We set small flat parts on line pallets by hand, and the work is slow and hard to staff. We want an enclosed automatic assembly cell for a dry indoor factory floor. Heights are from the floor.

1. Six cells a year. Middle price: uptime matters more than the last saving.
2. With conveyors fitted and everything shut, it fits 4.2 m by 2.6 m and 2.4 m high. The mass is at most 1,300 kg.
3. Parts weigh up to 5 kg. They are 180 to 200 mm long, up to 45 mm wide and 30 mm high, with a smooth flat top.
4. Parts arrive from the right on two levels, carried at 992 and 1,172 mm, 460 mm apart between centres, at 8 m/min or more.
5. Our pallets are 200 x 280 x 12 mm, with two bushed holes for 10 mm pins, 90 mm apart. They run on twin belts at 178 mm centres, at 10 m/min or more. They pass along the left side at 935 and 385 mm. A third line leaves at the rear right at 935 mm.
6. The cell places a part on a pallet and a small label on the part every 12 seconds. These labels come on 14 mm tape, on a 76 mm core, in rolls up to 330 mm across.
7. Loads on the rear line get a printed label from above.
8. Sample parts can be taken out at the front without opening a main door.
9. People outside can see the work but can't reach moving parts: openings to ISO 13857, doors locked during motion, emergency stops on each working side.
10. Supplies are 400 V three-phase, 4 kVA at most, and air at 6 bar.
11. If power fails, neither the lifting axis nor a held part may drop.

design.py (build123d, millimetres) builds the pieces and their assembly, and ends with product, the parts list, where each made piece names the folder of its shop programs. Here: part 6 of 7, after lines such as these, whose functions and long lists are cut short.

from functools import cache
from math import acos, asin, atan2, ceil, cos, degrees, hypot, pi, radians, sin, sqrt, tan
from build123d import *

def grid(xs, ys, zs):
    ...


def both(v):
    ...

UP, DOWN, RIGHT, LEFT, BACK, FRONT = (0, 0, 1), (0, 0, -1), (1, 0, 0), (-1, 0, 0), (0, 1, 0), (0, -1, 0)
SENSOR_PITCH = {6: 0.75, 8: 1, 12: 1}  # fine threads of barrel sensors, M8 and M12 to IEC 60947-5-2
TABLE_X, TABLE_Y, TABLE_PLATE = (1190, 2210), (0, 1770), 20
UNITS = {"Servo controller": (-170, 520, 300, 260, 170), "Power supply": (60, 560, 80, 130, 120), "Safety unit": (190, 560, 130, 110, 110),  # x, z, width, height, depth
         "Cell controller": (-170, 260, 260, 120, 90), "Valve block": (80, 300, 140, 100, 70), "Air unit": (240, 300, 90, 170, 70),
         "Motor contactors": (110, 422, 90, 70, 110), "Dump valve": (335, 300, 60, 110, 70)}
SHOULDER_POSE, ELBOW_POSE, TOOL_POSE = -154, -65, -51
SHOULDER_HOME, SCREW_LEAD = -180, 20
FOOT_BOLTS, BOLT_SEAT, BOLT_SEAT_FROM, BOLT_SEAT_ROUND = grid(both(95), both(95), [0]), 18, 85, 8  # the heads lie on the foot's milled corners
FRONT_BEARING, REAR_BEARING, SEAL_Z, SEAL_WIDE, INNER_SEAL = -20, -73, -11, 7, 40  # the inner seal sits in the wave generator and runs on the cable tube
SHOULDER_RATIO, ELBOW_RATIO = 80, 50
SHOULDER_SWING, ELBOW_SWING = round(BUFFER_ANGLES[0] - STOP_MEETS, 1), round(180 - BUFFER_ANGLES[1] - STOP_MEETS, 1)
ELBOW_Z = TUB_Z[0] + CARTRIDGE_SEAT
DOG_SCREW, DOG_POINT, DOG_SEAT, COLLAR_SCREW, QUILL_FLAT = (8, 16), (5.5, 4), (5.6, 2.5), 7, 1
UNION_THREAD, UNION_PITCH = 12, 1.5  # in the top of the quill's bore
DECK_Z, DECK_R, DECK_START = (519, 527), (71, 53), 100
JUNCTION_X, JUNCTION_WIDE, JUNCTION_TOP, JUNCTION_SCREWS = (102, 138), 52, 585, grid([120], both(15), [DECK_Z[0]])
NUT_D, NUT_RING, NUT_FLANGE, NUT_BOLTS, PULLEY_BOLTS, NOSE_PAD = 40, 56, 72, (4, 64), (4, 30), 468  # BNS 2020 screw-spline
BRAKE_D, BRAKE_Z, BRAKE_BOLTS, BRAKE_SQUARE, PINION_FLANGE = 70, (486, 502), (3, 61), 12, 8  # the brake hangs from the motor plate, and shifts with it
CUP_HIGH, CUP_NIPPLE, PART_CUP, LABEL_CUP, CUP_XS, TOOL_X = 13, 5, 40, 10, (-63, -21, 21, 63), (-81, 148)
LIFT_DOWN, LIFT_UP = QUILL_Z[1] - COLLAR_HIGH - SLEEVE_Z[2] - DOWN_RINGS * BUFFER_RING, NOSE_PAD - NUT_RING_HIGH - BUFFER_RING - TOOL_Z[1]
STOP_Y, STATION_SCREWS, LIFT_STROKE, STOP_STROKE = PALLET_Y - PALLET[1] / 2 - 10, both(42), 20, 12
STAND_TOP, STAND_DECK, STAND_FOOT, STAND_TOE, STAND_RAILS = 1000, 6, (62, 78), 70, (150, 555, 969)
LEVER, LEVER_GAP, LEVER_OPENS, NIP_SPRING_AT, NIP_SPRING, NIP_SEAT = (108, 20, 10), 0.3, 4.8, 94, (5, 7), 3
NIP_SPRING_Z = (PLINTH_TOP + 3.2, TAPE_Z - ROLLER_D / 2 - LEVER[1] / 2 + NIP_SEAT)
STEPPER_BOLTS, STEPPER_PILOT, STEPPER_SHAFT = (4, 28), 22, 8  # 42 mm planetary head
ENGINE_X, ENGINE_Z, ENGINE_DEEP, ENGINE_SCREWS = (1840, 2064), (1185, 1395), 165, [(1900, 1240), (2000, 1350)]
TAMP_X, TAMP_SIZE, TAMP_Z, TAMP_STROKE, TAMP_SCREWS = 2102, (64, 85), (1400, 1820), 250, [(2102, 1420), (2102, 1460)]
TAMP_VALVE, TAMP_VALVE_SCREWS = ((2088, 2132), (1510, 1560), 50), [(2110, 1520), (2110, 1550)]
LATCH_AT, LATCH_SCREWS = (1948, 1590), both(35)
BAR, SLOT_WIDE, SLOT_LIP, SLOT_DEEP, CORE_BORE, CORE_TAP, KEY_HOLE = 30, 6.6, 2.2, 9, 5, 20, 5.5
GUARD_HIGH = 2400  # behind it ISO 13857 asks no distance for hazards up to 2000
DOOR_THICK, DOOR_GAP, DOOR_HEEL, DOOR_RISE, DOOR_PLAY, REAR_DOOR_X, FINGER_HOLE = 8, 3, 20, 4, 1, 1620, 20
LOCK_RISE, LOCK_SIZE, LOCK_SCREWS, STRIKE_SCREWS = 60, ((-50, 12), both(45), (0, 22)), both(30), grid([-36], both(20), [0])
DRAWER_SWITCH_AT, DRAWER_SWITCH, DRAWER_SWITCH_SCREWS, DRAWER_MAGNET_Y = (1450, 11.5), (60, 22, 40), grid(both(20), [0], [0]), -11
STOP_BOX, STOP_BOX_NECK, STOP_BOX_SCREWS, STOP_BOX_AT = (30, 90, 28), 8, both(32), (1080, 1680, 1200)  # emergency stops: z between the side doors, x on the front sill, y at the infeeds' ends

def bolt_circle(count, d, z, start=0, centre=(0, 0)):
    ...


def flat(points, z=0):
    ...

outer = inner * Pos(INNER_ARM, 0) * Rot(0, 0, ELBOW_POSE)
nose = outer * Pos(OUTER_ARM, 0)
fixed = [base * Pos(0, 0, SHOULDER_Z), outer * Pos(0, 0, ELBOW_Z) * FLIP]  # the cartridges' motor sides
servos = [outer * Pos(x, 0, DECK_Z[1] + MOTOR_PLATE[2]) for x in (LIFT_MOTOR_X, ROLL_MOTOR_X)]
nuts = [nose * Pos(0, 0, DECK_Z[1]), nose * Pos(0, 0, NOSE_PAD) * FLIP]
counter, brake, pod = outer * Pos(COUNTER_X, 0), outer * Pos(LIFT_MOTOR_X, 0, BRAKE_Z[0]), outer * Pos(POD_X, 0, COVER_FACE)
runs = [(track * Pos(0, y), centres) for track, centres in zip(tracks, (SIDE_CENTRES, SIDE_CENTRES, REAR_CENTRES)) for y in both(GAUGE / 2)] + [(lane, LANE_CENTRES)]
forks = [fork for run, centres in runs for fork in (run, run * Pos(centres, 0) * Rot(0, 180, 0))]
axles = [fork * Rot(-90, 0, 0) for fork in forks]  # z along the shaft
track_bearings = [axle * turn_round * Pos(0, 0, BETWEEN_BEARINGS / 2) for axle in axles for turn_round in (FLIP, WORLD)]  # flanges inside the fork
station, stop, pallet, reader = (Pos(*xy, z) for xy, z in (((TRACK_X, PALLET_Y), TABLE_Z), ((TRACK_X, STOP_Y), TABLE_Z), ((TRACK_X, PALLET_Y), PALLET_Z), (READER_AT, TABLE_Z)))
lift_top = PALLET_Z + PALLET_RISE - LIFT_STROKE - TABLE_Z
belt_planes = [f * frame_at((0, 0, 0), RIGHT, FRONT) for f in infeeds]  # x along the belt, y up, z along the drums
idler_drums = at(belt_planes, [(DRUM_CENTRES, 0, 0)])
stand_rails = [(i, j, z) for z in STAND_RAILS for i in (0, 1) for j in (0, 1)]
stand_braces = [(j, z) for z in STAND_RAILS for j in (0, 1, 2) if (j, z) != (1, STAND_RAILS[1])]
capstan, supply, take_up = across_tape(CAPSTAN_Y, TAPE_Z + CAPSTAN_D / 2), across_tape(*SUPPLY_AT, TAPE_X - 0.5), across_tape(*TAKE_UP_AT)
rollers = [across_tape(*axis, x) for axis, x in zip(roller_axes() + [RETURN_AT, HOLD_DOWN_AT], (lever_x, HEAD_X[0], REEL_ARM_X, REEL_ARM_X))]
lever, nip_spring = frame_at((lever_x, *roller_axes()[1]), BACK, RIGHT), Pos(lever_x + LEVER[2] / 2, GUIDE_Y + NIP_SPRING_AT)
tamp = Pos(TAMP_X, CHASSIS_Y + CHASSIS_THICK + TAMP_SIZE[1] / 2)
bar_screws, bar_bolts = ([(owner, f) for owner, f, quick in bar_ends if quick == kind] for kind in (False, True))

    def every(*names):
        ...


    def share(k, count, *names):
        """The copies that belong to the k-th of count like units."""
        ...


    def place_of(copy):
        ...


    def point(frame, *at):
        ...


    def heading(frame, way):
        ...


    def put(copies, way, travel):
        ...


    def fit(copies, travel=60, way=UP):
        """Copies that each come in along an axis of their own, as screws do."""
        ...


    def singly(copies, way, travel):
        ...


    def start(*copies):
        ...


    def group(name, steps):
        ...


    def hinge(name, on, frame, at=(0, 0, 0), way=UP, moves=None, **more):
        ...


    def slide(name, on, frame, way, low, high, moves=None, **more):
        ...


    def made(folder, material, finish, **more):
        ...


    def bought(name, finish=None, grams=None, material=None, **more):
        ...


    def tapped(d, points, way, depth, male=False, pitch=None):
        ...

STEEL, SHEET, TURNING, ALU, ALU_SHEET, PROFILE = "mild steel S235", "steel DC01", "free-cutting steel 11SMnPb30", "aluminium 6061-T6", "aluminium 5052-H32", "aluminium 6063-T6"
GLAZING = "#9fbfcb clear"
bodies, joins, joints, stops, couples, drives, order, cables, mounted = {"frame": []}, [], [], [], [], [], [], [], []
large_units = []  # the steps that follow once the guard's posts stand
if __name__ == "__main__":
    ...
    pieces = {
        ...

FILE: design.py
        "Counter housing screw": bought("ISO4762 M4x14"),
        "Counter bearing inner": bought("BEARING 6001"),
        "Counter bearing outer": bought("BEARING 6001"),
        "Counter spacer": made("counter_spacer", TURNING, "steel"),
        "Brake hub": made("brake_hub", TURNING, "steel"),
        "Counter screw": bought("ISO4762 M5x20"),
        "Roll belt": bought("high-torque timing belt HTD 420-5M-9, HP grade", "black rubber", 14, "rubber CR"),
        "Lift belt": bought("timing belt HTD 800-5M-9", "black rubber", 27, "rubber CR"),
        "Brake body": bought("spring-applied holding brake 24 V 7 W, 1 N m, square hub 12", "blackened steel", 290),
        "Brake disc": bought("spring-applied holding brake 24 V 7 W, 1 N m, square hub 12", "dark grey plastic", 20),
        "Brake screw": bought("ISO4762 M4x25"),
        "Brake standoff": bought("steel hexagon standoff M4 x 25, male and female", "zinc steel", 8, threads=tapped(4, [(0, 0, 0)], UP, 12) + tapped(4, [(0, 0, DECK_Z[1] - BRAKE_Z[1])], UP, 5.5, True)),
        "Cover pillar": made("cover_pillar", ALU, "aluminium"),
        "Arm junction": bought("plug block with keyed sockets: three motors 325 V 6 A, three encoders, two brakes, tool", "grey plastic", 90, threads=tapped(4, [(x, y, DECK_Z[1]) for x, y, _ in JUNCTION_SCREWS], UP, 11)),
        "Pillar screw": bought("ISO4762 M4x16"),
        "Hose tube": made("hose_tube", PROFILE, "#3c3c3e paint"),
        "Wire tube": made("wire_tube", PROFILE, "#3c3c3e paint"),
        "Hose gland": bought("soft push-in hose gland for 24 x 2 tube", "grey rubber", 9, "TPE"),
        "Port sleeve": bought("cable bush 12 x 5", "black plastic", 0.2, "PA6"),
        "Tube cap": bought("soft push-in cap for 20 x 2 tube", "white rubber", 6, "TPE"),
        "Arm cover": made("arm_cover", "ABS", "white plastic"),
        "Cover screw": bought("ISO7380 M4x10"),
        "Wiper ring": made("wiper_ring", "ABS", "black plastic"),
        "Brake pod": made("brake_pod", "PA12", "black plastic"),
        "Brake board": made("brake_board", "FR4", "green"),
        "Pod screw": bought("ISO7380 M3x25"),
        "Pod nut": bought("bond-on nut M3, 10 across", "brass", 3, threads=tapped(3, [(0, 0, 0)], UP, 5)),
        "Board screw": bought("TAPPING 2.9x9.5"),
        "Quill collar": made("quill_collar", ALU, "black paint"),
        "Collar screw": bought("dog-point set screw ISO 4028 M8x16", "blackened steel", 4, threads=tapped(DOG_SCREW[0], [(0, 0, 0)], DOWN, DOG_SCREW[1] - DOG_POINT[1], True)),
        "Rotary union": bought("swivel push-in fitting M12x1.5 for 4 mm hose, 500 rpm", "black plastic", 18, threads=tapped(UNION_THREAD, [(0, 0, 0)], DOWN, 8, True, UNION_PITCH)),
        "Quill gasket": bought("flat seal 10x18x1.2 NBR", "black rubber", 0.3, "rubber NBR"),
        "Vacuum head": made("vacuum_head", ALU, "aluminium"),
        "Head plug": bought("sealing plug M10x8, thread precoated", "steel", 4, threads=tapped(10, [(0, 0, 0)], DOWN, 8, True)),
        "Head screw": bought("dog-point set screw ISO 4028 M8x16", "blackened steel", 4, threads=tapped(DOG_SCREW[0], [(0, 0, 0)], DOWN, DOG_SCREW[1] - DOG_POINT[1], True)),
        "Part cup": bought("flat suction cup 40 mm NBR with touch valve, M8 nipple with seal", "black rubber", 16, threads=tapped(8, [(0, 0, 0)], UP, CUP_NIPPLE, True)),
        "Label cup": bought("flat suction cup 10 mm NBR with flow check valve, M8 nipple with seal", "black rubber", 7, threads=tapped(8, [(0, 0, 0)], UP, CUP_NIPPLE, True)),
        "Side track rail": made("side_track_rail", PROFILE, "#9a96a0 paint"),
        "Rear track rail": made("rear_track_rail", PROFILE, "#9a96a0 paint"),
        "Lane rail": made("lane_rail", PROFILE, "#9a96a0 paint"),
        "Pulley fork": made("pulley_fork", ALU, "aluminium"),
        "Fork screw": bought("ISO7380 M5x16"),
        "Belt spring": bought("die spring ISO 10243 green 20 x 102, 12 N/mm, fitted at 77", "green paint", 55),
        "Belt spring pin": bought("slotted spring pin ISO 8752 8x40", "steel", 9),
        "Track bearing inner": bought("flanged ball bearing F6801-2RS 12x21x5", "steel", 2.5),
        "Track bearing outer": bought("flanged ball bearing F6801-2RS 12x21x5", "steel", 4.5),
        "Track pulley": made("track_pulley", ALU, "aluminium"),
        "Track pulley screw": bought("ISO4026 M5x10"),
        "Idler shaft": made("idler_shaft", TURNING, "steel"),
        "Cross shaft": made("cross_shaft", "steel C45", "steel"),
        "Lane shaft": made("lane_shaft", "steel C45", "steel"),
        "Side track belt": bought("antistatic flat belt 25 x 2 with polyester cords, spliced endless, 3960 long", "#12a012 rubber", 330, "TPU"),
        "Rear track belt": bought("antistatic flat belt 25 x 2 with polyester cords, spliced endless, 4120 long", "#12a012 rubber", 345, "TPU"),
        "Lane belt": bought("antistatic flat belt 25 x 2 with polyester cords, spliced endless, 1960 long", "#12a012 rubber", 165, "TPU"),
        "Track motor": bought("brushless worm gear motor 24 V 90 W, 100 rpm, 6 N m, hollow D shaft 12", "#8e8a94 paint", 1150),
        "Track motor sleeve": bought("brushless worm gear motor 24 V 90 W, 100 rpm, 6 N m, hollow D shaft 12", "steel", 90),
        "Track motor screw": bought("ISO4762 M5x55"),
        "Track riser": made("track_riser", ALU, "aluminium"),
        "Riser screw": bought("ISO4762 M8x80"),
        "Track bridge": made("track_bridge", ALU, "aluminium"),
        "Rail screw": bought("ISO7380 M6x12"),
        "Track post": made("track_post", STEEL, "#c9ccd0 paint"),
        "Post head": made("post_head", STEEL, "#c9ccd0 paint"),
        "Post foot": made("post_foot", STEEL, "#c9ccd0 paint"),
        "Bridge screw": bought("ISO4762 M6x20"),
        "Lane foot": made("lane_foot", PROFILE, "aluminium"),
        "Lane foot screw": bought("ISO7380 M6x16"),
        "Lane screw": bought("ISO7380 M6x10"),
        "Pallet": made("pallet", ALU, "#77748c paint"),
        "Pallet bush": bought("hardened drill bush DIN 179 A 10.1x12", "steel", 16),
        "Pallet guide": bought("ISO2338 10x22"),
        "Pallet tag": bought("UHF RFID tag 8 x 4 for flush mounting in metal", "black plastic", 0.5),
        "Lift cylinder": bought("guided air cylinder 32 x 20 with table and two reed switches, single-acting, spring return", "aluminium", 330),
        "Lift table": bought("guided air cylinder 32 x 20 with table and two reed switches, single-acting, spring return", "steel", 180, threads=tapped(5, grid([0], both(18), [lift_top - 10]), DOWN, 10)),
        "Locating plate": made("locating_plate", ALU, "aluminium"),
        "Locating screw": bought("ISO10642 M5x16"),
        "Locating pin": bought("ISO2338 10x22"),
        "Stop cylinder": bought("pallet stopper air cylinder 32 x 12, single-acting, sprung out", "aluminium", 260),
        "Stop rod": bought("pallet stopper air cylinder 32 x 12, single-acting, sprung out", "steel", 170),
        "Station screw": bought("ISO4762 M6x20"),
        "Pallet reader": bought("UHF RFID read head and pallet sensor 24 V, range 150 to a tag in metal", "#dfe9f2 plastic", 300),
        "Tamp sensor": bought("optical sensor M12x1, 24 V, range 100", "steel", 25, threads=tapped(12, [(0, 0, 0)], DOWN, TABLE_PLATE, True, SENSOR_PITCH[12])),
        "Reader screw": bought("ISO4762 M6x20"),
        "Infeed cheek": made("infeed_cheek", ALU, "#86788e paint"),
        "Slider bed": made("slider_bed", "stainless steel 304", "stainless steel"),
        "Bed screw": bought("ISO7380 M4x10"),
        "Drum motor core": bought("crowned drum motor 70 x 336 with encoder, 24 V 60 W, 41 rpm, 10 N m", "steel", 3200),
        "Drum motor shell": bought("crowned drum motor 70 x 336 with encoder, 24 V 60 W, 41 rpm, 10 N m", "steel", 1900),
        "Idler drum": made("idler_drum", ALU, "aluminium"),
        "Drum hub": made("drum_hub", ALU, "aluminium"),
        "Drum bearing inner": bought("BEARING 6202"),
        "Drum bearing outer": bought("BEARING 6202"),
        "Drum axle": made("drum_axle", TURNING, "steel"),
        "Axle screw": bought("ISO7380 M8x20"),
        "Belt eccentric": made("belt_eccentric", STEEL, "#86788e paint"),
        "Infeed shroud": made("infeed_shroud", "PET", GLAZING),
        "Sensor plate": made("sensor_plate", STEEL, "#86788e paint"),
        "Laser sensor": bought("laser sensor M8x1, 24 V, range 10 to 350, background suppressed", "steel", 14, threads=tapped(8, [(0, 0, 0)], DOWN, 8, True, SENSOR_PITCH[8])),
        "Drum shim": bought("support ring DIN 988 15x21x2", "steel", 2.6),
        "Infeed belt": bought("endless PU belt 330 wide with 30 welded cleats", "#12a012 rubber", 1400, "TPU"),
        "Cleat": bought("endless PU belt 330 wide with 30 welded cleats", "#d47f80 plastic", 115, "TPU"),
        "Low infeed leg": made("low_infeed_leg", STEEL, "#c9ccd0 paint"),
        "High infeed leg": made("high_infeed_leg", STEEL, "#c9ccd0 paint"),
        "Low infeed sill": made("low_infeed_sill", STEEL, "#c9ccd0 paint"),
        "High infeed sill": made("high_infeed_sill", STEEL, "#c9ccd0 paint"),
        "Infeed brace": made("infeed_brace", STEEL, "#c9ccd0 paint"),
        "Infeed lug": made("infeed_lug", STEEL, "#c9ccd0 paint"),
        "Lug screw": bought("ISO7380 M5x10"),
        "Stand leg": made("stand_leg", STEEL, "#d9dcc6 paint"),
        "Stand middle leg": made("stand_middle_leg", STEEL, "#d9dcc6 paint"),
        "Stand rail": made("stand_rail", STEEL, "#d9dcc6 paint"),
        "Stand brace": made("stand_brace", STEEL, "#d9dcc6 paint"),
        "Stand toe": made("stand_toe", STEEL, "#d9dcc6 paint"),
        "Stand deck": made("stand_deck", STEEL, "#d9dcc6 paint"),
        "Stand foot": bought("levelling foot 80 mm with two floor-fixing holes, M16 stem, steel pad", "zinc steel", 400, threads=tapped(16, [(0, 0, 26)], UP, 99, True)),
        "Stand foot nut": bought("ISO4032 M16"),
        "Feeder plinth": made("feeder_plinth", SHEET, "#dfe3e6 paint"),
        "Small grommet": bought("grommet for a 14 hole", "black rubber", 1, "rubber EPDM"),
        "Plinth post": made("plinth_post", ALU, "aluminium"),
        "Plinth screw": bought("ISO7380 M6x12"),
        "Stand deck screw": bought("ISO4762 M6x16"),
        "Feeder head": made("feeder_head", "PA12", "#aebbdc paint"),
        "Feeder insert": bought("INSERT M6x12"),
        "Hatch insert": bought("INSERT M4x6"),
        "Feeder head screw": bought("ISO4762 M6x16"),
        "Head hatch": made("head_hatch", SHEET, "#aebbdc paint"),
        "Head hatch screw": bought("ISO7380 M4x10"),
        "Stepper case": bought("closed-loop NEMA 17 stepper 24 V 1.7 A with planetary head 5:1, 2 N m", "black paint", 480, threads=tapped(3, bolt_circle(*STEPPER_BOLTS, 0, 45), DOWN, 9)),
        "Stepper output": bought("closed-loop NEMA 17 stepper 24 V 1.7 A with planetary head 5:1, 2 N m", "steel", 60),
        "Capstan motor screw": bought("ISO7380 M3x10"),
        "Take-up motor screw": bought("ISO7380 M3x16"),
        "Capstan": made("capstan", ALU, "#58c070 paint"),
        "Capstan screw": bought("ISO4026 M4x8"),
        "Pinch roller": bought("rubber pinch roller 25 x 54 on a plain bush", "#70787c rubber", 38, "rubber NBR"),
        "Guide roller": made("guide_roller", "acetal (POM)", "#70787c plastic"),
        "Roller screw": bought("shoulder screw ISO 7379 8x55 M6", "blackened steel", 29, threads=tapped(6, [(0, 0, 0)], DOWN, 11, True)),
        "Lever screw": bought("shoulder screw ISO 7379 8x65 M6", "blackened steel", 33, threads=tapped(6, [(0, 0, 0)], DOWN, 11, True)),
        "Pinch lever": made("pinch_lever", ALU, "aluminium"),
        "Nip spring": made("nip_spring", "spring steel", "steel"),
        "Nip screw": bought("socket cap screw M4x50, threaded to the head", "zinc steel", 5, threads=tapped(4, [(0, 0, 0)], DOWN, 50, True)),
        "Nip nut": bought("ISO4032 M4"),
        "Pick bed": made("pick_bed", ALU, "grey PTFE non-stick coat"),
        "Pick bed screw": bought("ISO4762 M4x16"),
        "Label sensor": bought("optical sensor M6x0.75, 24 V, lead at the side", "steel", 4, threads=tapped(6, [(0, 0, 0)], DOWN, 8, True, SENSOR_PITCH[6])),
        "Peel post": made("peel_post", ALU, "aluminium"),
        "Peel blade": made("peel_blade", ALU, "aluminium"),
        "Peel screw": bought("ISO4762 M4x16"),
        "Supply arm": made("supply_arm", ALU, "#e6e2a0 paint"),
        "Take-up arm": made("take_up_arm", ALU, "#e6e2a0 paint"),
        "Reel arm screw": bought("ISO4762 M5x12"),
        "Reel spindle": bought("shoulder screw ISO 7379 12x30 M10", "blackened steel", 50, threads=tapped(10, [(0, 0, 0)], DOWN, 16, True)),
        "Spindle nut": bought("ISO4035 M10"),
        "Supply core": made("supply_core", "acetal (POM)", "#9db0c8 plastic"),
        "Supply disc": made("supply_disc", ALU_SHEET, "#9db0c8 paint"),
        "Supply cover": made("supply_cover", SHEET, "#9db0c8 paint"),
        "Tape roll": bought("roll of labels on liner, 14 wide, 76 card core that is a push fit", "white", 170, "card", prop=True),
        "Drag washer": bought("ISO7089 M12"),
        "Drag spring": bought("crest-to-crest wave spring 13 x 19, 6 free, 20 N at 3", "stainless steel", 1),
        "Take-up core": made("take_up_core", ALU, "aluminium"),
        "Take-up disc": made("take_up_disc", ALU_SHEET, "#d3a9a4 paint"),
        "Take-up cover": made("take_up_cover", SHEET, "#d3a9a4 paint"),
        "Take-up screw": bought("ISO4026 M5x10"),
        "Reel screw": bought("ISO7380 M4x10"),
        "Reel magnet": bought("MAGNET 12x3"),

        "Mast socket": made("mast_socket", ALU, "aluminium"),
        "Socket screw": bought("ISO4762 M8x25"),
        "Mast": made("mast", STEEL, "#48484a paint"),
        "Mast grommet": bought("grommet strip for a 22 hole", "black rubber", 1, "rubber EPDM"),
        "Mast screw": bought("ISO4026 M8x10"),
        "Mast cap": bought("soft push-in bush for 60 x 4 tube", "black rubber", 20, "TPE"),
        "Mast clamp": made("mast_clamp", ALU, "#b8484c paint"),
        "Clamp screw": bought("ISO4762 M8x50"),
        "Clamp bolt": bought("ISO4762 M8x16"),
        "Case front": made("case_front", STEEL, "#55505a paint"),
        "Case grommet": bought("grommet for a 22 hole", "black rubber", 2, "rubber EPDM"),
        "Case wall": made("case_wall", STEEL, "#55505a paint"),
        "Case roof": made("case_roof", STEEL, "#55505a paint"),
        "Case post": made("case_post", ALU, "aluminium"),
        "Case screw": bought("ISO4762 M8x16"),
        "Labeller chassis": made("labeller_chassis", ALU, "#7db4dc paint"),
        "Chassis screw": bought("ISO10642 M8x20"),
        "Red hood bar": made("hood_bar", ALU, "#c01418 paint"),
        "Hood bar": made("hood_bar", ALU, "#b4b4b8 paint"),
        "Chassis bolt": bought("ISO7380 M6x20"),
        "Labeller hood": made("labeller_hood", SHEET, "white paint"),
        "Hood screw": bought("ISO7380 M6x12"),
        "Hood handle": bought("bridge handle 94 long, M4 inserts", "black plastic", 22, threads=tapped(4, grid([0], LATCH_SCREWS, [0]), UP, 11)),
        "Handle screw": bought("ISO7380 M4x10"),
        "Print engine": bought("thermal transfer print engine 4 inch with peel edge and liner rewinder, 24 V 100 W", "dark grey paint", 8500, threads=tapped(6, flat(ENGINE_SCREWS), DOWN, 14)),
        "Roll spindle": made("roll_spindle", ALU, "aluminium"),
        "Spindle screw": bought("ISO7380 M8x25"),
        "Label roll": bought("roll of labels 60 wide, 40 core", "white", 2200, "card", prop=True),
        "Roll collar": bought("quick-release clamp collar 40", "black plastic", 45),
        "Label controller": bought("applicator controller 24 V", "aluminium", 1100),
        "Label controller screw": bought("ISO4762 M5x10"),
        "Tamp cylinder": bought("guided air cylinder 20 x 250 with spring-applied rod lock, hollow rod for vacuum", "#e4e0e8 paint", 2600, threads=tapped(6, [(0, -TAMP_SIZE[1] / 2, z) for _, z in TAMP_SCREWS], BACK, 14)),
        "Tamp rod": bought("guided air cylinder 20 x 250 with spring-applied rod lock, hollow rod for vacuum", "steel", 950),
        "Tamp pad": made("tamp_pad", ALU, "aluminium"),
        "Pad screw": bought("ISO4762 M5x20"),
        "Valve box": made("valve_box", "PA12", "#e4e0e8 plastic"),
        "Box insert": bought("INSERT M4x8"),
        "Tamp valve": bought("5/2 valve 24 V with vacuum ejector and a supply port for the rod lock", "aluminium", 220, threads=tapped(4, flat(TAMP_VALVE_SCREWS), UP, 13)),
        "Valve box screw": bought("ISO10642 M4x20"),
        "Corner post": made("corner_post", PROFILE, "#ece8ee paint"),
        "Bay post": made("bay_post", PROFILE, "#ece8ee paint"),
        "Front table post": made("front_table_post", PROFILE, "#ece8ee paint"),
        "Wing table post": made("wing_table_post", PROFILE, "#ece8ee paint"),
        "Side edge rail": made("side_edge_rail", PROFILE, "#ece8ee paint"),
        "Side rail": made("side_rail", PROFILE, "#ece8ee paint"),
        "Tall mullion": made("tall_mullion", PROFILE, "#ece8ee paint"),
        "Short mullion": made("short_mullion", PROFILE, "#ece8ee paint"),
        "Bay edge rail": made("bay_edge_rail", PROFILE, "#ece8ee paint"),
        "Bay rail": made("bay_rail", PROFILE, "#ece8ee paint"),
        "Long edge rail": made("long_edge_rail", PROFILE, "#ece8ee paint"),
        "Long rail": made("long_rail", PROFILE, "#ece8ee paint"),
        "Sill stub": made("sill_stub", PROFILE, "#ece8ee paint"),
        "Track jamb": made("track_jamb", PROFILE, "#ece8ee paint"),
        "Track header": made("track_header", PROFILE, "#ece8ee paint"),
        "Front sill": made("front_sill", PROFILE, "#ece8ee paint"),
        "Rear sill": made("rear_sill", PROFILE, "#ece8ee paint"),
        "Right edge rail": made("right_edge_rail", PROFILE, "#ece8ee paint"),
        "Right rail": made("right_rail", PROFILE, "#ece8ee paint"),
        "Right mullion": made("right_mullion", PROFILE, "#ece8ee paint"),
        "Right sill": made("right_sill", PROFILE, "#ece8ee paint"),
        "Infeed jamb": made("infeed_jamb", PROFILE, "#ece8ee paint"),
        "Infeed header": made("infeed_header", PROFILE, "#ece8ee paint"),
        "Wing edge rail": made("wing_edge_rail", PROFILE, "#ece8ee paint"),
        "End edge rail": made("end_edge_rail", PROFILE, "#ece8ee paint"),
        "End rail": made("end_rail", PROFILE, "#ece8ee paint"),
        "End mullion": made("end_mullion", PROFILE, "#ece8ee paint"),
        "Tunnel post": made("tunnel_post", PROFILE, "#ece8ee paint"),
        "Tunnel bar": made("tunnel_bar", PROFILE, "#ece8ee paint"),
        "Tunnel rail": made("tunnel_rail", PROFILE, "#ece8ee paint"),
        "Drawer post": made("drawer_post", PROFILE, "#ece8ee paint"),
        "Side lower pane": made("side_lower_pane", "PC", GLAZING),
        "Side door": made("side_door", "PC", GLAZING),
        "Rear door": made("rear_door", "PC", GLAZING),
        "Upright rib": made("upright_rib", "PC", GLAZING),
        "Side door rib": made("side_door_rib", "PC", GLAZING),
        "Rear door rib": made("rear_door_rib", "PC", GLAZING),
        "Pivot bush": bought("flanged plain bush 6x8x12", "dark grey plastic", 0.5, "acetal (POM)"),
        "Pivot clip": bought("clamp-on pivot clip for 8 mm doors, 6 mm pin", "#ece8ee paint", 45),
        "Guard lock": bought("permanent-magnet guard lock, released by 24 V, coded, 500 N locked and 30 N latched", "light grey plastic", 380, threads=tapped(5, grid([0], LOCK_SCREWS, [0]), UP, 14)),
        "Lock screw": bought("ISO7380 M5x40"),
        "Lock strike": bought("coded armature plate for a guard lock", "zinc steel", 150, threads=tapped(4, STRIKE_SCREWS, DOWN, (BAR - DOOR_THICK) / 2)),
        "Strike screw": bought("ISO7380 M4x16"),
        "Door stop": bought("door stop for 30 mm profile, M5 insert", "light grey plastic", 20, threads=tapped(5, [(0, 0, 0)], UP, 14)),
        "Stop box": bought("emergency stop button in a slim box for 30 mm profile, two NC contacts", "red plastic", 90, threads=tapped(5, grid([0], STOP_BOX_SCREWS, [0]), UP, 14)),
        "Device screw": bought("ISO7380 M5x16"),
        "Drawer switch": bought("coded safety switch 24 V with 18 N magnetic latch", "light grey plastic", 80),
        "Drawer switch screw": bought("ISO7380 M5x50"),
        "Drawer magnet": bought("coded magnet for a safety switch", "light grey plastic", 40, threads=tapped(4, DRAWER_SWITCH_SCREWS, DOWN, 13)),
        "Magnet screw": bought("ISO7380 M4x16"),
        "Drawer buffer": bought("stop buffer 15 x 20, M4 insert", "white plastic", 6, threads=tapped(4, [(0, 0, 0)], DOWN, 13)),
        "Drawer stop": made("drawer_stop", "PC", GLAZING),
        "Top pane": made("top_pane", "PC", GLAZING),
        "Bay lower pane": made("bay_lower_pane", "PC", GLAZING),
        "Bay pane": made("bay_pane", "PC", GLAZING),
        "Bay top pane": made("bay_top_pane", "PC", GLAZING),
        "Long top pane": made("long_top_pane", "PC", GLAZING),
        "Front pane": made("front_pane", "PC", GLAZING),
        "Rear pane": made("rear_pane", "PC", GLAZING),
        "Blanking pane": made("blanking_pane", "PC", GLAZING),
        "Infeed pane": made("infeed_pane", "PC", GLAZING),
        "Right pane": made("right_pane", "PC", GLAZING),
        "Right corner pane": made("right_corner_pane", "PC", GLAZING),
        "Right top pane": made("right_top_pane", "PC", GLAZING),
        "Wing pane": made("wing_pane", "PC", GLAZING),
        "End lower pane": made("end_lower_pane", "PC", GLAZING),
        "End upper pane": made("end_upper_pane", "PC", GLAZING),
        "End side pane": made("end_side_pane", "PC", GLAZING),
        "Tunnel side": made("tunnel_side", "PC", GLAZING),
        "Tunnel roof": made("tunnel_roof", "PC", GLAZING),
        "Drawer floor": made("drawer_floor", "PC", GLAZING),
        "Drawer front": made("drawer_front", "PC", GLAZING),
        "Profile screw": bought("ISO7380 M6x16"),
        "Connector bolt": bought("quick connector for 30 mm profile: bolt and barrel", "zinc steel", 5),
        "Connector barrel": bought("quick connector for 30 mm profile: bolt and barrel", "zinc steel", 11, threads=tapped(6, [(0, -BAR / 2, 0)], BACK, BAR / 2 - 0.5)),
        "Connector screw": bought("ISO4026 M6x10"),
        "Guard foot screw": bought("ISO4762 M6x30"),
        "Tie screw": bought("ISO7380 M6x10"),
        "Slot nut": bought("T-slot nut M6 for 30 mm profile", "zinc steel", 8, threads=tapped(6, [(0, 0, 0)], DOWN, 6)),
        "Post cap": bought("soft end cap for 30 mm profile", "white rubber", 3, "TPE"),
    }

    # ---- table; its frame is MIG welded
    rail_copies = every("Table end rail", "Table side rail")
    bay_legs = [(1, 4), (3, 6), (2, 5), (1, 2), (2, 3), (4, 5), (5, 6)]
    joins += [[rail, f"Table leg-{leg}", "weld"] for k, rail in enumerate(rail_copies) for leg in bay_legs[k // 2]]
    joins += [[f"Leg {end}-{k}", f"Table leg-{k}", "weld"] for end in ("plate", "head") for k in range(1, 7)] + [[f"{name} gusset-{k}", f"Table leg-{k}", "weld"] for name in ("Upper", "Lower") for k in (1, 2, 3)]
    outer_panels = every("Front panel", "Rear panel", "Left panel", "Right panel")
    panel_devices = list(zip(["Rear panel-1"] * 4 + every("Left panel", "Right panel") + outer_panels,
                             every("Stop button", "Main switch", "Air valve", "Cable gland", "Earth stud"), every("Button nut", "Gland nut", "Earth nut")))
    mounted += every("Table foot")
    order += start(*every("Table leg")) + put(every("Leg plate"), DOWN, 40) + put(every("Leg head"), UP, 40) + put(rail_copies[::2], DOWN, 150) + put(rail_copies[1::2], UP, 100) + put(every("Upper gusset", "Lower gusset"), LEFT, 60)
    order += put(every("Table foot nut"), DOWN, 40) + put(every("Table foot"), DOWN, 120) + put("Back plate-1", FRONT, 100) + fit(share(2, 7, "Panel screw")) + fit(every("Large grommet"), 20) + put(every(*UNITS), FRONT, 100)
    order += fit(every("Earth bar"), 30) + fit(every("Unit screw", "Earth screw")) + put(every("Table floor"), RIGHT, 950) + fit(every("Floor screw"), 30)
    order += put("Table plate-1", UP, 60) + fit(every("Table screw")) + put(every("Fixture plate", "Transfer post"), UP, 60) + put("Transfer plate-1", UP, 60) + fit(every("Fixture screw", "Transfer screw"), 110)
    closing = []  # the panels go on once the robot is plugged in
    for sheet in outer_panels:
        own = [row for row in panel_devices if row[0] == sheet]
        closing += group(sheet + " fitted", start(sheet) + fit([row[1] for row in own], 70) + fit([row[2] for row in own], 70, DOWN)
                         + (fit(every("Console")) + fit(every("Device screw")[:2])) * (sheet == "Rear panel-1"))
        closing += put(f"@{sheet} fitted", heading(place_of(sheet), UP), 100)
    closing += fit([s for k in (0, 1, 3, 4, 5, 6) for s in share(k, 7, "Panel screw")], 30)

    # ---- robot
    MOTOR_SIDE = "Motor housing", "End cap", "End cap screw", "Joint stator", "Rotor bearing outer", "Lip seal", "Grease ring", "Output bearing outer", "Ring screw", "Cartridge screw", "Joint buffer", "Encoder head", "Encoder screw"
    ROTOR_SIDE = "Joint rotor", "Rotor shaft", "Rotor bearing inner", "Generator key", "Inner seal", "Encoder ring"
    *down_buffers, up_buffer = every("Quill buffer")
    bodies.update({
        "inner arm": every("Inner arm", "Shoulder spline ring", "Elbow spline ring", "Output bearing inner", "Spline screw", "Output screw", "Stop pin", "Cable tube", "Tube bush", "Arm cap", "Arm cap screw"),
        "shoulder rotor": share(0, 2, *ROTOR_SIDE) + ["Shoulder generator-1"],
        "elbow rotor": share(1, 2, *ROTOR_SIDE) + ["Elbow generator-1"],
        "outer arm": every("Outer arm") + share(1, 2, *MOTOR_SIDE) + every(
            "Elbow flexspline", "User socket", "User socket nut", "Nut ring", "Nut ring screw", "Deck", "Deck screw", "Motor plate", "Motor plate screw", "Servo stator", "Servo screw", "Counter housing",
            "Counter housing screw", "Counter bearing outer", "Roll belt", "Lift belt", "Brake body", "Brake screw", "Cover pillar", "Arm junction", "Pillar screw", "Hose tube", "Wire tube", "Hose gland",
            "Port sleeve", "Tube cap", "Arm cover", "Cover screw", "Wiper ring", "Brake pod", "Brake board", "Pod screw", "Pod nut", "Board screw",
            "Deck dowel", "Brake standoff", "Stop sleeve", "Sleeve screw") + down_buffers,
        "spline nut": every("Spline nut", "Roll pulley", "Roll pulley screw"),
        "quill": every("Quill", "Quill collar", "Collar screw", "Rotary union", "Quill gasket", "Vacuum head", "Head plug", "Head screw", "Part cup", "Label cup") + [up_buffer],
        "screw nut": every("Screw nut", "Lift pulley", "Lift pulley screw"),
        "lift rotor": ["Servo rotor-1", "Brake disc-1"] + every("Lift pinion", "Lift pinion screw"),
        "counter shaft": every("Counter shaft", "Counter wheel", "Counter bearing inner", "Counter spacer", "Brake hub", "Counter screw") + ["Brake disc-2"],
        "roll rotor": ["Servo rotor-2"] + every("Roll pinion", "Roll pinion screw")})
    # The ranges run from buffer to buffer; the controller's limits lie 4 degrees and 3 mm inside them. Its safe zones keep the tool off the guard, the feeder and the labeller,
    # and hold it to 250 mm/s near the guard's openings. With over 2 kg on the cups it keeps to 15 m/s2, which leaves them a safety factor of 2 at 5 kg.
    turned_from_home = SHOULDER_POSE - SHOULDER_HOME
    joints += [
        hinge("shoulder", "frame", fixed[0], (0, 0, 12), moves="inner arm", range=[-SHOULDER_SWING - turned_from_home, SHOULDER_SWING - turned_from_home]),
        hinge("elbow", "inner arm", outer, (0, 0, ELBOW_Z - 12), moves="outer arm", range=[-ELBOW_SWING - ELBOW_POSE, ELBOW_SWING - ELBOW_POSE]),
        hinge("roll", "outer arm", nose, (0, 0, NOSE_PAD - 7), moves="spline nut", range=[-360, 360]),
        slide("lift", "spline nut", nose * Pos(0, 0, NOSE_PAD - 7), UP, -LIFT_DOWN, LIFT_UP, "quill"),
        hinge("shoulder rotor", "frame", fixed[0], (0, 0, FRONT_BEARING)),
        hinge("elbow rotor", "outer arm", fixed[1], (0, 0, FRONT_BEARING), DOWN),
        hinge("screw nut", "outer arm", nuts[0], (0, 0, 7)),
        hinge("lift rotor", "outer arm", servos[0]),
        hinge("counter shaft", "outer arm", counter, (0, 0, DECK_Z[1])),
        hinge("roll rotor", "outer arm", servos[1])]
    ranges = {joint["name"]: joint.get("range") for joint in joints}
    stops += [{"joint": joint, "at": end, "between": [f"Stop pin-{k + 1}", bolt]} for k, joint in enumerate(("shoulder", "elbow")) for end, bolt in zip(ranges[joint], share(k, 2, "Joint buffer")[::(-1) ** k])]
    stops += [{"joint": "lift", "at": -LIFT_DOWN, "between": ["Quill collar-1", down_buffers[-1]]}, {"joint": "lift", "at": LIFT_UP, "between": [up_buffer, "Spline nut-1"]}]
    couples += [  # with the flexspline held, a strain-wave set gives its ratio plus one
        {"follows": "shoulder rotor", "drive": "shoulder", "ratio": SHOULDER_RATIO + 1, "between": ["Shoulder generator-1", "Shoulder spline ring-1"], "unit": True},
        {"follows": "elbow rotor", "drive": "elbow", "ratio": -ELBOW_RATIO - 1, "between": ["Elbow generator-1", "Elbow spline ring-1"], "unit": True},
        {"follows": "screw nut", "drive": "lift", "ratio": -360 / SCREW_LEAD, "between": ["Screw nut-1", "Quill-1"], "unit": True},
        {"follows": "lift rotor", "drive": "screw nut", "between": ["Lift pinion-1", "Lift pulley-1"], "belt": "Lift belt-1"},
        {"follows": "counter shaft", "drive": "roll", "between": ["Counter shaft-1", "Roll pulley-1"], "belt": "Roll belt-1"},
        {"follows": "roll rotor", "drive": "counter shaft", "between": ["Roll pinion-1", "Counter wheel-1"], "belt": "Roll belt-2"}]
    drives += [
        {"joint": "shoulder", "by": ["Joint stator-1", "Joint rotor-1"], "rated": 82, "peak": 178, "speed": 360},
        {"joint": "elbow", "by": ["Joint stator-2", "Joint rotor-2"], "rated": 51, "peak": 100, "speed": 540},
        {"joint": "lift", "by": ["Servo stator-1", "Servo rotor-1"], "rated": 250, "peak": 750, "speed": 1000, "brake": True, "with": "roll"},
        {"joint": "roll", "by": ["Servo stator-2", "Servo rotor-2"], "rated": 7, "peak": 15, "speed": 2400, "brake": True}]
    joins += [[f"Base dowel-{k}", "Robot base-1", "press"] for k in (1, 2)] + [
        ["Encoder battery-1", "Base hatch-1", "glue"], ["Counter wheel-1", "Counter shaft-1", "press"], ["Hose tube-1", "Deck-1", "glue"],
        ["Wire tube-1", "Deck-1", "glue"], ["Hose gland-1", "Hose tube-1", "press"], ["Tube cap-1", "Wire tube-1", "press"], ["Wiper ring-1", "Arm cover-1", "glue"],
        ["Port sleeve-1", "Hose tube-1", "glue"], *[[upper, lower, "glue"] for upper, lower in zip(down_buffers, ["Stop sleeve-1"] + down_buffers)], [up_buffer, "Vacuum head-1", "glue"]]
    joins += [[copy, seat, how] for name, seat, how in (("Stop pin", "Inner arm-1", "press"), ("Deck dowel", "Outer arm-1", "press"), ("Pod nut", "Arm cover-1", "glue")) for copy in every(name)]
    joins += [[bush, f"Cable tube-{k // 2 + 1}", "glue"] for k, bush in enumerate(every("Tube bush"))]
    joins += [[f"Counter bearing {side}-{k}", seat, how] for k in (1, 2) for side, seat, how in (("inner", "Counter shaft-1", "press"), ("outer", "Counter housing-1", "glue"))]

    def cartridge(k, joint):
        """Stator, magnets, outer bearing rings, encoder ring and wave generator are set with retaining compound, the faces of the spline ring with flange sealant."""
        one = lambda name: f"{name}-{k + 1}"
        out, back = heading(fixed[k], UP), heading(fixed[k], DOWN)
        front, rear = ([f"Rotor bearing {side}-{2 * k + n}" for side in ("inner", "outer")] for n in (1, 2))
        joins.extend([[one("Joint stator"), one("Motor housing"), "glue"], [one("Joint rotor"), one("Rotor shaft"), "glue"], [one("Encoder ring"), one("Rotor shaft"), "glue"],
                      [f"{joint} generator-1", one("Rotor shaft"), "glue"], [one("Lip seal"), one("Motor housing"), "press"], [one("Inner seal"), f"{joint} generator-1", "press"], [one("Cable tube"), "Inner arm-1", "glue"],
                      [front[0], one("Rotor shaft"), "press"], [rear[0], one("Rotor shaft"), "press"], [front[1], one("Motor housing"), "glue"], [rear[1], one("End cap"), "glue"]])
        return group(f"{joint} cartridge",
                     start(one("Motor housing")) + put(front, back, 80) + put(one("Rotor shaft"), back, 130) + put([one("Joint stator"), one("Joint rotor")], back, 80) + put(rear, back, 40)
                     + put(one("End cap"), back, 40) + fit(share(k, 2, "End cap screw")) + put([one("Encoder head"), one("Encoder ring")], back, 30) + fit(share(k, 2, "Encoder screw"))
                     + put(one("Lip seal"), out, 60) + put(one("Grease ring"), out, 50) + fit([one("Generator key")], 80, RIGHT) + put(f"{joint} flexspline-1", out, 50)
                     + put([one("Output bearing outer"), one("Output bearing inner")], out, 50) + fit(share(k, 2, "Ring screw")) + put(f"{joint} generator-1", out, 30) + put(f"{joint} spline ring-1", out, 30)
                     + put(one("Inner seal"), out, 30) + fit(share(k, 2, "Spline screw", "Joint buffer")))

    def servo(k, pinion):
        return group(f"{pinion} motor", start(f"Motor plate-{k + 1}") + put(share(k, 2, "Servo stator", "Servo rotor"), UP, 50) + fit(share(k, 2, "Servo screw"), 80)
                     + put(f"{pinion}-1", DOWN, 40) + fit([f"{pinion} screw-1"]))

    def wound(*copies):
        return [{"put": [copy], "in_place": "wound"} for copy in copies]

    order += cartridge(0, "Shoulder") + cartridge(1, "Elbow") + servo(0, "Lift pinion") + servo(1, "Roll pinion")
    order += group("counter shaft", start("Counter shaft-1") + put("Counter wheel-1", UP, 80))
    order += group("deck", start("Deck-1") + put(["Nut ring-1", "Screw nut-1"], UP, 40) + put("Stop sleeve-1", UP, 40) + fit(every("Sleeve screw"), 100) + singly(down_buffers, UP, 20)
                   + put("Lift pulley-1", DOWN, 30) + fit(every("Lift pulley screw"))
                   + put("Counter housing-1", UP, 50) + fit(every("Counter housing screw")) + put(share(0, 2, "Counter bearing inner", "Counter bearing outer"), DOWN, 40)
                   + put("Counter spacer-1", UP, 40) + put(share(1, 2, "Counter bearing inner", "Counter bearing outer"), UP, 30) + put(every("Cover pillar", "Arm junction"), UP, 60) + fit(every("Pillar screw"))
                   + put("@Lift pinion motor", UP, 140) + put("@Roll pinion motor", UP, 140) + fit(every("Motor plate screw"), 100) + put(every("Brake standoff"), DOWN, 60) + put("Lift belt-1", DOWN, 60)
                   + put(share(0, 2, "Brake body", "Brake disc"), DOWN, 40) + fit(share(0, 2, "Brake screw"))
                   + put("@counter shaft", DOWN, 90) + put("Brake hub-1", UP, 60) + fit(every("Counter screw")) + wound("Roll belt-2") + put(every("Hose tube", "Wire tube"), UP, 100) + fit(every("Port sleeve"), 10))
    order += group("pod", start("Brake pod-1") + put("Brake board-1", DOWN, 20) + fit(every("Board screw")))
    order += group("arm cover", start("Arm cover-1") + put("Wiper ring-1", UP, 20) + fit(every("Pod nut"), 90))
    order += group("inner arm", start("Inner arm-1") + fit(every("Stop pin"), 70, DOWN))
    order += group("outer arm", start("Outer arm-1") + put("@Elbow cartridge", DOWN, 130) + fit(share(1, 2, "Cartridge screw")) + put("User socket-1", DOWN, 50) + put("User socket nut-1", UP, 80)
                   + put(["Nut ring-2", "Spline nut-1"], DOWN, 60) + fit(every("Nut ring screw")) + put("Roll pulley-1", UP, 80) + fit(every("Roll pulley screw"), 80)
                   + put(every("Deck dowel"), UP, 40) + put("Roll belt-1", UP, 80) + put("@deck", UP, 90) + fit(every("Deck screw"), 90)
                   + put(share(1, 2, "Brake body", "Brake disc"), UP, 60) + fit(share(1, 2, "Brake screw")))  # once the roll belts are tensioned
    order += group("vacuum head", start("Vacuum head-1") + fit(every("Head plug"), 20) + put(every("Part cup", "Label cup"), DOWN, 20) + put(up_buffer, UP, 20))
    order += group("hatch", start("Base hatch-1") + put("Encoder battery-1", LEFT, 20))
    order += group("robot", start("Robot base-1") + put(every("Base dowel"), DOWN, 30) + put("@Shoulder cartridge", UP, 120) + fit(share(0, 2, "Cartridge screw")) + put("@inner arm", UP, 80)
                   + fit(share(0, 2, "Output screw"), 100) + put("Cable tube-1", UP, 200) + put("@outer arm", UP, 60) + fit(share(1, 2, "Output screw"), 110) + put("Cable tube-2", UP, 200)
                   + fit(every("Tube bush"), 280) + fit(every("Arm cap")) + fit(every("Arm cap screw"), 20) + put("@hatch", RIGHT, 40) + fit(every("Hatch screw")) + put("@arm cover", UP, 430) + fit(every("Cover screw"))
                   + put("@pod", UP, 40) + fit(every("Pod screw")) + put(every("Hose gland", "Tube cap"), UP, 40) + put("Quill-1", UP, 620) + put("Quill collar-1", UP, 50) + fit(every("Collar screw")) + put("Rotary union-1", UP, 30)
                   + put("Quill gasket-1", DOWN, 30) + put("@vacuum head", DOWN, 40) + fit(every("Head screw")))
    order += put("@robot", UP, 100) + [{"put": [bolt], "path": [[0, 0, 60], [0, 2 * y, 0]]} for bolt, (_, y, _) in zip(every("Base bolt"), FOOT_BOLTS)] + closing

    # ---- pallet tracks
    TURNS_WITH_AXLE = "Track bearing inner", "Track pulley", "Track pulley screw"
    track_rails, track_belts, drive_shafts = every("Side track rail", "Rear track rail", "Lane rail"), every("Side track belt", "Rear track belt", "Lane belt"), every("Cross shaft", "Lane shaft")
    for n in range(len(forks)):
        shaft = f"Idler shaft-{n // 2 + 1}" if n % 2 else drive_shafts[n // 4]
        joins += [[c, f"Pulley fork-{n + 1}", "press"] for c in share(n, 14, "Track bearing outer")] + [[c, shaft, "glue"] for c in share(n, 14, "Track bearing inner")]
    for k, name in enumerate(("upper track", "lower track", "rear track", "sample lane")):
        own = range(2 * k, min(2 * k + 2, len(runs)))
        side = heading(axles[4 * k], DOWN)
        bodies[name] = [drive_shafts[k], f"Track motor sleeve-{k + 1}"] + [c for r in own for c in share(2 * r, 14, *TURNS_WITH_AXLE)]
        joints += [hinge(name, "frame", axles[4 * k])]
        drives += [{"joint": name, "by": [f"Track motor-{k + 1}", f"Track motor sleeve-{k + 1}"], "rated": 6, "peak": 12, "speed": 600}]
        for r in own:
            idler = f"{name} idler {r % 2 + 1}"
            bodies[idler] = [f"Idler shaft-{r + 1}"] + share(2 * r + 1, 14, *TURNS_WITH_AXLE)
            joints += [hinge(idler, "frame", axles[2 * r + 1])]
            couples += [{"follows": idler, "drive": name, "between": [f"Track pulley-{2 * r + 2}", f"Track pulley-{2 * r + 1}"], "belt": track_belts[r]}]
            joins += [[f"Belt spring pin-{r + 1}", track_rails[r], "press"]]
            steps = start(track_rails[r]) + fit([f"Belt spring pin-{r + 1}"]) + fit([f"Belt spring-{r + 1}"], 120) + fit(share(r, 7, "Pulley fork"), 60, LEFT) + fit(share(r, 7, "Fork screw"))
            for n in range(4 * r, 4 * r + 4):
                steps += [{"put": share(n, 28, "Track bearing inner", "Track bearing outer"), "path": [heading(track_bearings[n], (0, 0, -8)), [0, 0, 40]]}]
            steps += put(share(r, 7, "Track pulley"), UP, 50)
            order += group(f"{track_rails[r]} fitted", steps + put(f"Idler shaft-{r + 1}", side, 60) + fit([f"Track pulley screw-{2 * r + 2}"], 30))
        fitted = [f"@{track_rails[r]} fitted" for r in own]
        if k < 3:
            spacers = share(k, 2, "Track riser") if k < 2 else every("Track bridge")
            steps = start(*spacers) + put(fitted, UP, 60) + fit(share(k, 3, "Rail screw"))
        else:
            steps = start(*fitted) + put(every("Lane foot"), RIGHT, 40) + fit(every("Lane screw"))
        steps += put(drive_shafts[k], side, 280) + fit([f"Track pulley screw-{2 * r + 1}" for r in own], 30) + wound(*[track_belts[r] for r in own])
        order += group(name, steps + put(share(k, 4, "Track motor", "Track motor sleeve"), side, 60) + fit(share(k, 4, "Track motor screw"), 70))
    bodies.update({"pallet lift": every("Lift table", "Locating plate", "Locating screw", "Locating pin"), "pallet stop": every("Stop rod"), "pallet": every("Pallet", "Pallet bush", "Pallet guide", "Pallet tag")})
    joints += [slide("pallet lift", "frame", station, UP, 0, LIFT_STROKE), slide("pallet stop", "frame", stop, UP, -STOP_STROKE, 0),
               slide("pallet", "frame", pallet, BACK, -1050, 550, lifts_off=True, after={"pallet stop": -STOP_STROKE})]
    joins += [[pin, "Pallet-1", "press"] for pin in every("Pallet guide")] + [["Pallet tag-1", "Pallet-1", "glue"]]
    drives += [{"joint": "pallet lift", "by": ["Lift cylinder-1", "Lift table-1"], "rated": 450, "peak": 450, "speed": 60},
               {"joint": "pallet stop", "by": ["Stop cylinder-1", "Stop rod-1"], "rated": 250, "peak": 250, "speed": 100}]
    joins += [[f"{a}-{k}", b.format(k), how] for k in (1, 2) for a, b, how in (
        ("Pallet bush", "Pallet-1", "press"), ("Locating pin", "Locating plate-1", "press"), ("Post head", "Track post-{}", "weld"), ("Post foot", "Track post-{}", "weld"))]
    mounted += every("Post foot")
    order += put("Shelf-2", LEFT, 320) + fit(share(1, 2, "Shelf screw")) + put("@lower track", LEFT, 400) + fit(share(1, 2, "Riser screw"), 100)
    order += put("Shelf-1", UP, 60) + fit(share(0, 2, "Shelf screw")) + put(every("Lift cylinder", "Lift table"), UP, 60) + put(every("Stop cylinder", "Stop rod"), UP, 60) + fit(every("Station screw") + ["Laser sensor-5"], 80)
    order += put("Locating plate-1", UP, 40) + fit(every("Locating screw")) + fit(every("Locating pin")) + put("@sample lane", UP, 100) + fit(every("Lane foot screw"), 100)
    order += put("@upper track", UP, 120) + fit(share(0, 2, "Riser screw"), 100) + put("Pallet reader-1", UP, 100) + fit(every("Reader screw", "Tamp sensor"), 100)
    order += group("pallet", start("Pallet-1") + fit(every("Pallet bush", "Pallet guide", "Pallet tag"), 30)) + put("@pallet", UP, 40)
    for k in (1, 2):
        order += group(f"track post {k}", start(f"Post foot-{k}") + put(f"Track post-{k}", UP, 40) + put(f"Post head-{k}", UP, 40))
    order += group("rear track on its posts", start("@rear track") + put(["@track post 1", "@track post 2"], DOWN, 40) + fit(every("Bridge screw"), 40))
    large_units += put("@rear track on its posts", UP, 950)

    order += group("mouth sensor", start("Sensor plate-3") + fit(["Laser sensor-6"], 20))
    shrouding = fit(every("Infeed shroud"), 100, DOWN) + put("@mouth sensor", BACK, 30) + fit(every("Lug screw")[20:], 30)
    for k, kind in enumerate(("Low", "High")):
        name, own = f"{kind.lower()} infeed", lambda *names: share(k, 2, *names)
        stand_legs, sills, braces, hubs = every(f"{kind} infeed leg"), every(f"{kind} infeed sill"), own("Infeed brace"), own("Drum hub")
        bodies[name], bodies[f"{name} idler"] = own("Drum motor shell"), own("Idler drum", "Drum hub", "Drum bearing outer")
        joints += [hinge(name, "frame", belt_planes[k]), hinge(f"{name} idler", "frame", idler_drums[k])]
        couples += [{"follows": f"{name} idler", "drive": name, "between": own("Idler drum", "Drum motor shell"), "belt": own("Infeed belt")[0]}]
        drives += [{"joint": name, "by": own("Drum motor core", "Drum motor shell"), "rated": 10, "peak": 20, "speed": 246}]
        joins += [[hub, own("Idler drum")[0], "glue"] for hub in hubs] + [[c, hub, "glue"] for c, hub in zip(own("Drum bearing outer"), hubs)] + [[c, own("Drum axle")[0], "press"] for c in own("Drum bearing inner")]
        joins += [[lug, leg, "weld"] for lug, leg in zip(own("Infeed lug"), stand_legs)] + [[sills[n % 2], leg, "weld"] for n, leg in enumerate(stand_legs)]
        joins += [[brace, leg, "weld"] for n, brace in enumerate(braces) for leg in stand_legs[n // 2 * 2:n // 2 * 2 + 2]]
        joins += [[*own("Infeed belt", "Slider bed"), "rests"]]
        mounted += sills
        steps = start(*own("Idler drum")) + put(own("Drum axle"), FRONT, 360) + fit(hubs, 40, DOWN)
        order += group(f"{name} idler", steps + [step for n in (2 * k, 2 * k + 1) for step in fit(share(n, 4, "Drum bearing inner", "Drum bearing outer"), 30, DOWN)] + fit(own("Drum shim"), 20, DOWN))
        cheeks, eccentrics = own("Infeed cheek"), own("Belt eccentric")
        order += group(name, start(*own("Infeed belt", "Cleat")) + put(own("Slider bed"), FRONT, 360) + put(own("Drum motor core", "Drum motor shell"), FRONT, 360) + put(f"@{name} idler", FRONT, 360)
                       + put(cheeks[0], FRONT, 30) + put(cheeks[1], BACK, 30) + put(eccentrics[0], FRONT, 20) + put(eccentrics[1], BACK, 20) + fit(own("Bed screw", "Axle screw"), 30))
        order += group(f"{name} stand", start(*stand_legs) + put(sills, DOWN, 60) + put(braces[::2], DOWN, 60) + put(braces[1::2], UP, 200) + fit(own("Infeed lug"), 30))
        order += group(f"{name} on its stand", start(f"@{name} stand") + put(f"@{name}", UP, 120) + fit(every("Lug screw")[8 * k:8 * k + 8], 30) + shrouding * (kind == "Low"))
        order += group(f"{name} sensors", start(f"Sensor plate-{k + 1}") + fit(every("Laser sensor")[2 * k:2 * k + 2], 20))
        large_units += put(f"@{name} on its stand", RIGHT, 500) + put(f"@{name} sensors", UP, 120) + fit(every("Lug screw")[16:20][2 * k:2 * k + 2], 30)

    # ---- reel feeder
    def stand_leg(i, j):
        return f"Stand middle leg-{i + 1}" if j == 1 else f"Stand leg-{2 * i + j // 2 + 1}"

    joins += [[rail, stand_leg(i, j + n), "weld"] for rail, (i, j, _) in zip(every("Stand rail"), stand_rails) for n in (0, 1)]
    joins += [[brace, stand_leg(i, j), "weld"] for brace, (j, _) in zip(every("Stand brace"), stand_braces) for i in (0, 1)]
    joins += [[toe, leg, "weld"] for toe, leg in zip(every("Stand toe"), every("Stand leg"))] + [["Stand deck-1", leg, "weld"] for leg in every("Stand leg", "Stand middle leg")]
    joins += [[c, "Feeder head-1", "press"] for c in every("Feeder insert", "Hatch insert")]
    mounted += every("Stand foot")
    bodies.update({"capstan": ["Stepper output-1"] + every("Capstan", "Capstan screw"), "pinch roller": every("Pinch roller"), "guide roller": ["Guide roller-1"], "return roller": ["Guide roller-2"], "hold-down roller": ["Guide roller-3"],
                   "pinch lever": ["Pinch lever-1", "Roller screw-1"], "supply reel": every("Supply core", "Supply disc", "Supply cover", "Tape roll") + share(0, 2, "Reel screw", "Reel magnet"),
                   "take-up reel": ["Stepper output-2"] + every("Take-up core", "Take-up disc", "Take-up cover", "Take-up screw") + share(1, 2, "Reel screw", "Reel magnet")})
    joints += [hinge("capstan", "frame", capstan), hinge("pinch lever", "frame", lever, (0, 0, LEVER[2] / 2), DOWN, range=[0, LEVER_OPENS]),
               hinge("pinch roller", "pinch lever", rollers[0], (0, 0, 20)), hinge("guide roller", "frame", rollers[1], (0, 0, 20)), hinge("hold-down roller", "frame", rollers[3], (0, 0, 20)),
               hinge("return roller", "frame", rollers[2], (0, 0, 20)), hinge("supply reel", "frame", supply, holds_by=["Drag washer-1", "Supply core-1"]), hinge("take-up reel", "frame", take_up)]
    couples += [{"follows": "pinch roller", "drive": "capstan", "between": ["Pinch roller-1", "Capstan-1"], "friction": True}]
    stops += [{"joint": "pinch lever", "at": LEVER_OPENS, "between": ["Pinch lever-1", "Nip screw-1"]}]
    springs = [{"copy": "Nip spring-1", "from": ["frame", point(nip_spring, 0, 0, NIP_SPRING_Z[0])], "to": ["pinch lever", point(nip_spring, 0, 0, NIP_SPRING_Z[1])]}]
    drives += [{"joint": joint, "by": share(k, 2, "Stepper case", "Stepper output"), "rated": 2, "peak": 2, "speed": 360} for k, joint in enumerate(("capstan", "take-up reel"))]
    for k, (reel, roll) in enumerate((("Supply", put("Tape roll-1", LEFT, 30)), ("Take-up", []))):
        magnets = share(k, 2, "Reel magnet")
        joins += [[magnet, f"{reel} {piece}-1", how] for magnet in magnets for piece, how in (("core", ("press", "glue")[k]), ("cover", "magnet"))]
        order += group(f"{reel} reel", start(f"{reel} core-1") + fit(magnets, 20) + put(f"{reel} disc-1", RIGHT, 20) + fit(share(k, 2, "Reel screw"), 20) + roll + put(f"{reel} cover-1", LEFT, 20))
    order += group("supply spindle", start("Reel spindle-1") + singly(["Drag washer-1", "@Supply reel", "Drag washer-2", "Drag spring-1"], RIGHT, 60))
    order += group("pinch lever", start("Pinch lever-1") + put("Pinch roller-1", LEFT, 20) + fit(["Roller screw-1"], 90))
    order += group("feeder head", start("Feeder head-1") + fit(every("Feeder insert", "Hatch insert"), 20) + put("Pick bed-1", LEFT, 30) + fit(every("Pick bed screw"), 140) + fit(every("Label sensor"), 30) + put(share(0, 2, "Stepper case", "Stepper output"), RIGHT, 170)
                   + fit(every("Capstan motor screw"), 30) + put("Capstan-1", LEFT, 50) + fit(every("Capstan screw"), 70) + put("@pinch lever", LEFT, 80) + put("Guide roller-1", LEFT, 80) + fit(every("Lever screw"), 90)
                   + put("Head hatch-1", RIGHT, 20) + fit(every("Head hatch screw"), 20))
    order += group("peeler", start("Peel post-1") + put("Peel blade-1", LEFT, 30) + fit(every("Peel screw"), 30) + put(every("Guide roller")[1:], LEFT, 80) + fit(every("Roller screw")[1:], 90))
    order += group("feeder", start("Feeder plinth-1") + fit(every("Small grommet"), 20) + put(every("Plinth post"), DOWN, 100) + fit(every("Plinth screw"), 30) + fit(every("Nip screw"), 140) + singly(every("Nip nut", "Nip spring"), UP, 60)
                   + put("@feeder head", UP, 70) + put(every("Supply arm", "Take-up arm"), UP, 140) + put("@peeler", UP, 100)
                   + fit(every("Feeder head screw", "Reel arm screw"), 100) + put(share(1, 2, "Stepper case", "Stepper output"), RIGHT, 50) + fit(every("Take-up motor screw"), 40) + put("@Take-up reel", LEFT, 50)
                   + fit(every("Take-up screw"), 130) + put("@supply spindle", LEFT, 40) + put("Spindle nut-1", RIGHT, 20))
    steps = start(*every("Stand leg", "Stand middle leg"))
    for z in STAND_RAILS:
        for name, rows in (("Stand rail", stand_rails), ("Stand brace", stand_braces)):
            steps += put([c for c, row in zip(every(name), rows) if row[-1] == z], UP, STAND_TOP + 50 - z)
    order += group("feeder on its stand", steps + put(every("Stand toe"), DOWN, 30) + put("Stand deck-1", UP, 30) + put(every("Stand foot"), DOWN, 90) + put(every("Stand foot nut"), UP, 70)
                   + put("@feeder", UP, 60) + fit(every("Stand deck screw"), 60))
    large_units += put("@feeder on its stand", LEFT, 900)

    # ---- labeller
    bodies["tamp"] = every("Tamp rod", "Tamp pad", "Pad screw")
    joints += [slide("tamp", "frame", tamp * Pos(0, 0, TAMP_Z[0]), UP, -TAMP_STROKE, 0)]
    drives += [{"joint": "tamp", "by": ["Tamp cylinder-1", "Tamp rod-1"], "rated": 180, "peak": 180, "speed": 500}]
    joins += [[c, "Case front-1", "weld"] for c in every("Case wall", "Case roof")] + [[c, "Mast-1", "clamp"] for c in every("Mast clamp")] + [["Mast cap-1", "Mast-1", "press"], ["Mast grommet-1", "Mast-1", "press"], ["Label roll-1", "Roll spindle-1", "rests"], ["Roll collar-1", "Roll spindle-1", "clamp"]]
    order += group("label case", start("Case front-1") + fit(every("Case grommet"), 20) + put(every("Case wall", "Case roof"), BACK, 100) + put(every("Mast clamp"), FRONT, 30) + fit(every("Clamp bolt"), 100)
                   + put(every("Case post"), BACK, 100) + fit(every("Case screw"), 30))
    joins += [[c, "Valve box-1", "press"] for c in every("Box insert")]
    order += group("valve box", start("Valve box-1") + fit(every("Box insert"), 20))
    order += group("label hood", start("Labeller hood-1") + put("Hood handle-1", UP, 30) + fit(every("Handle screw"), 30))
    order += group("label chassis", start("Labeller chassis-1") + put("Tamp valve-1", FRONT, 40) + put("@valve box", FRONT, 70) + fit(every("Valve box screw"), 30) + put(every("Red hood bar", "Hood bar", "Roll spindle"), BACK, 40)
                   + put(every("Tamp cylinder", "Tamp rod"), BACK, 220) + put("Tamp pad-1", DOWN, 30) + fit(every("Pad screw"), 40) + fit(every("Chassis bolt")[:4] + every("Chassis bolt")[6:] + every("Spindle screw"), 30)
                   + put("Print engine-1", BACK, 220) + fit(every("Chassis bolt")[4:6], 30) + put("Label controller-1", FRONT, 40) + fit(every("Label controller screw")))

    order += group("labeller", start("@label chassis") + put("@label case", FRONT, 120) + fit(every("Chassis screw"), 220) + put("Label roll-1", BACK, 220) + put("Roll collar-1", BACK, 220) + put("@label hood", BACK, 220) + fit(every("Hood screw"), 30))
    order += put("Mast socket-1", UP, 120) + fit(every("Socket screw"), 100) + put("Mast-1", UP, 120) + put("Mast grommet-1", BACK, 20) + fit(every("Mast screw"), 30)
    large_units += put("@labeller", UP, 550) + fit(every("Clamp screw"), 70) + put("Mast cap-1", UP, 80)

    # ---- guard: a bar takes its screws first, and their heads then slide along the slots of the bars that it meets
    def screwed(bar):
        screws = [f"Profile screw-{k + 1}" for k, (owner, _) in enumerate(bar_screws) if owner == bar]
        screws += ["Pivot bush-6"] * (bar == "Long rail-2")
        quick = [k + 1 for k, (owner, _) in enumerate(bar_bolts) if owner == bar]
        if screws:
            order.extend(group(f"{bar} with screws", start(bar) + fit([f"Connector barrel-{k}" for k in quick], 40, FRONT) + fit(screws + [f"Connector bolt-{k}" for k in quick], 30)
                               + fit([f"Connector screw-{k}" for k in quick], 20)))
        return f"@{bar} with screws" if screws else bar

    def slid(way, travel, *copies):
        return [step for c in copies for step in put(c if c[0] == "@" else screwed(c), way, travel)]

    def dropped(*copies):
        return slid(UP, GUARD_HIGH + 20, *copies)

    def built(name, first, *steps):
        order.extend(group(name, start(screwed(first)) + sum(steps, [])))
        return "@" + name

    mounted += every("Corner post", "Bay post")
    joins += [[cap, bar, "press"] for cap, bar in zip(every("Post cap"), every("Corner post", "Bay post", "Front table post", "Wing table post"))]
    # The tunnel's panes are bonded into both their rails, and brace it against someone who leans on it.
    joins += [[sheet, f"Tunnel rail-{n}", "glue"] for sheet, rails_of in (("Tunnel roof-1", (2, 3)), ("Tunnel side-1", (3, 4)), ("Tunnel side-2", (1, 2))) for n in rails_of]
    joins += [["Drawer floor-1", "Tunnel bar-2", "glue"]]
    # The walls' panes stand on the floors of the slots under them, and are free to grow in the others.
    standing = [*zip(every("Side lower pane", "End lower pane", "End side pane", "End upper pane", "Infeed pane"), ("Side edge rail-1", "End edge rail-1", *every("End rail"), "Table plate-1", "Infeed shroud-1")),
                *zip(every("Bay lower pane", "Wing pane", "Bay pane"), every("Bay edge rail", "Wing edge rail", "Bay rail")[::2]), *zip(every("Bay top pane"), every("Bay rail")[1::2]),
                *zip(every("Long top pane", "Top pane", "Right top pane"), every("Long rail") + ["Side rail-2"] * 2 + ["Right rail-1"] * 2)]
    standing += [(sheet, bar) for sheet, *bars in (("Front pane-1", "Sill stub-1", "Track header-1", "Front sill-1"), ("Rear pane-1", "Sill stub-2", "Track header-2", "Rear sill-1"),
                                                   ("Right pane-1", "Right sill-1", "Infeed header-1", "Sill stub-3"), ("Right corner pane-1", "Infeed header-2", "Sill stub-4")) for bar in bars]
    joins += [[sheet, bar, "rests"] for sheet, bar in standing]
    joins += [[bush, bar, "press"] for bush, bar in zip(every("Pivot bush"), every("Side rail") * 2 + ["Rear sill-1", "Long rail-2"])]
    door_leaves, own_ribs, door_hardware = every("Side door", "Rear door"), every("Side door rib", "Rear door rib"), []
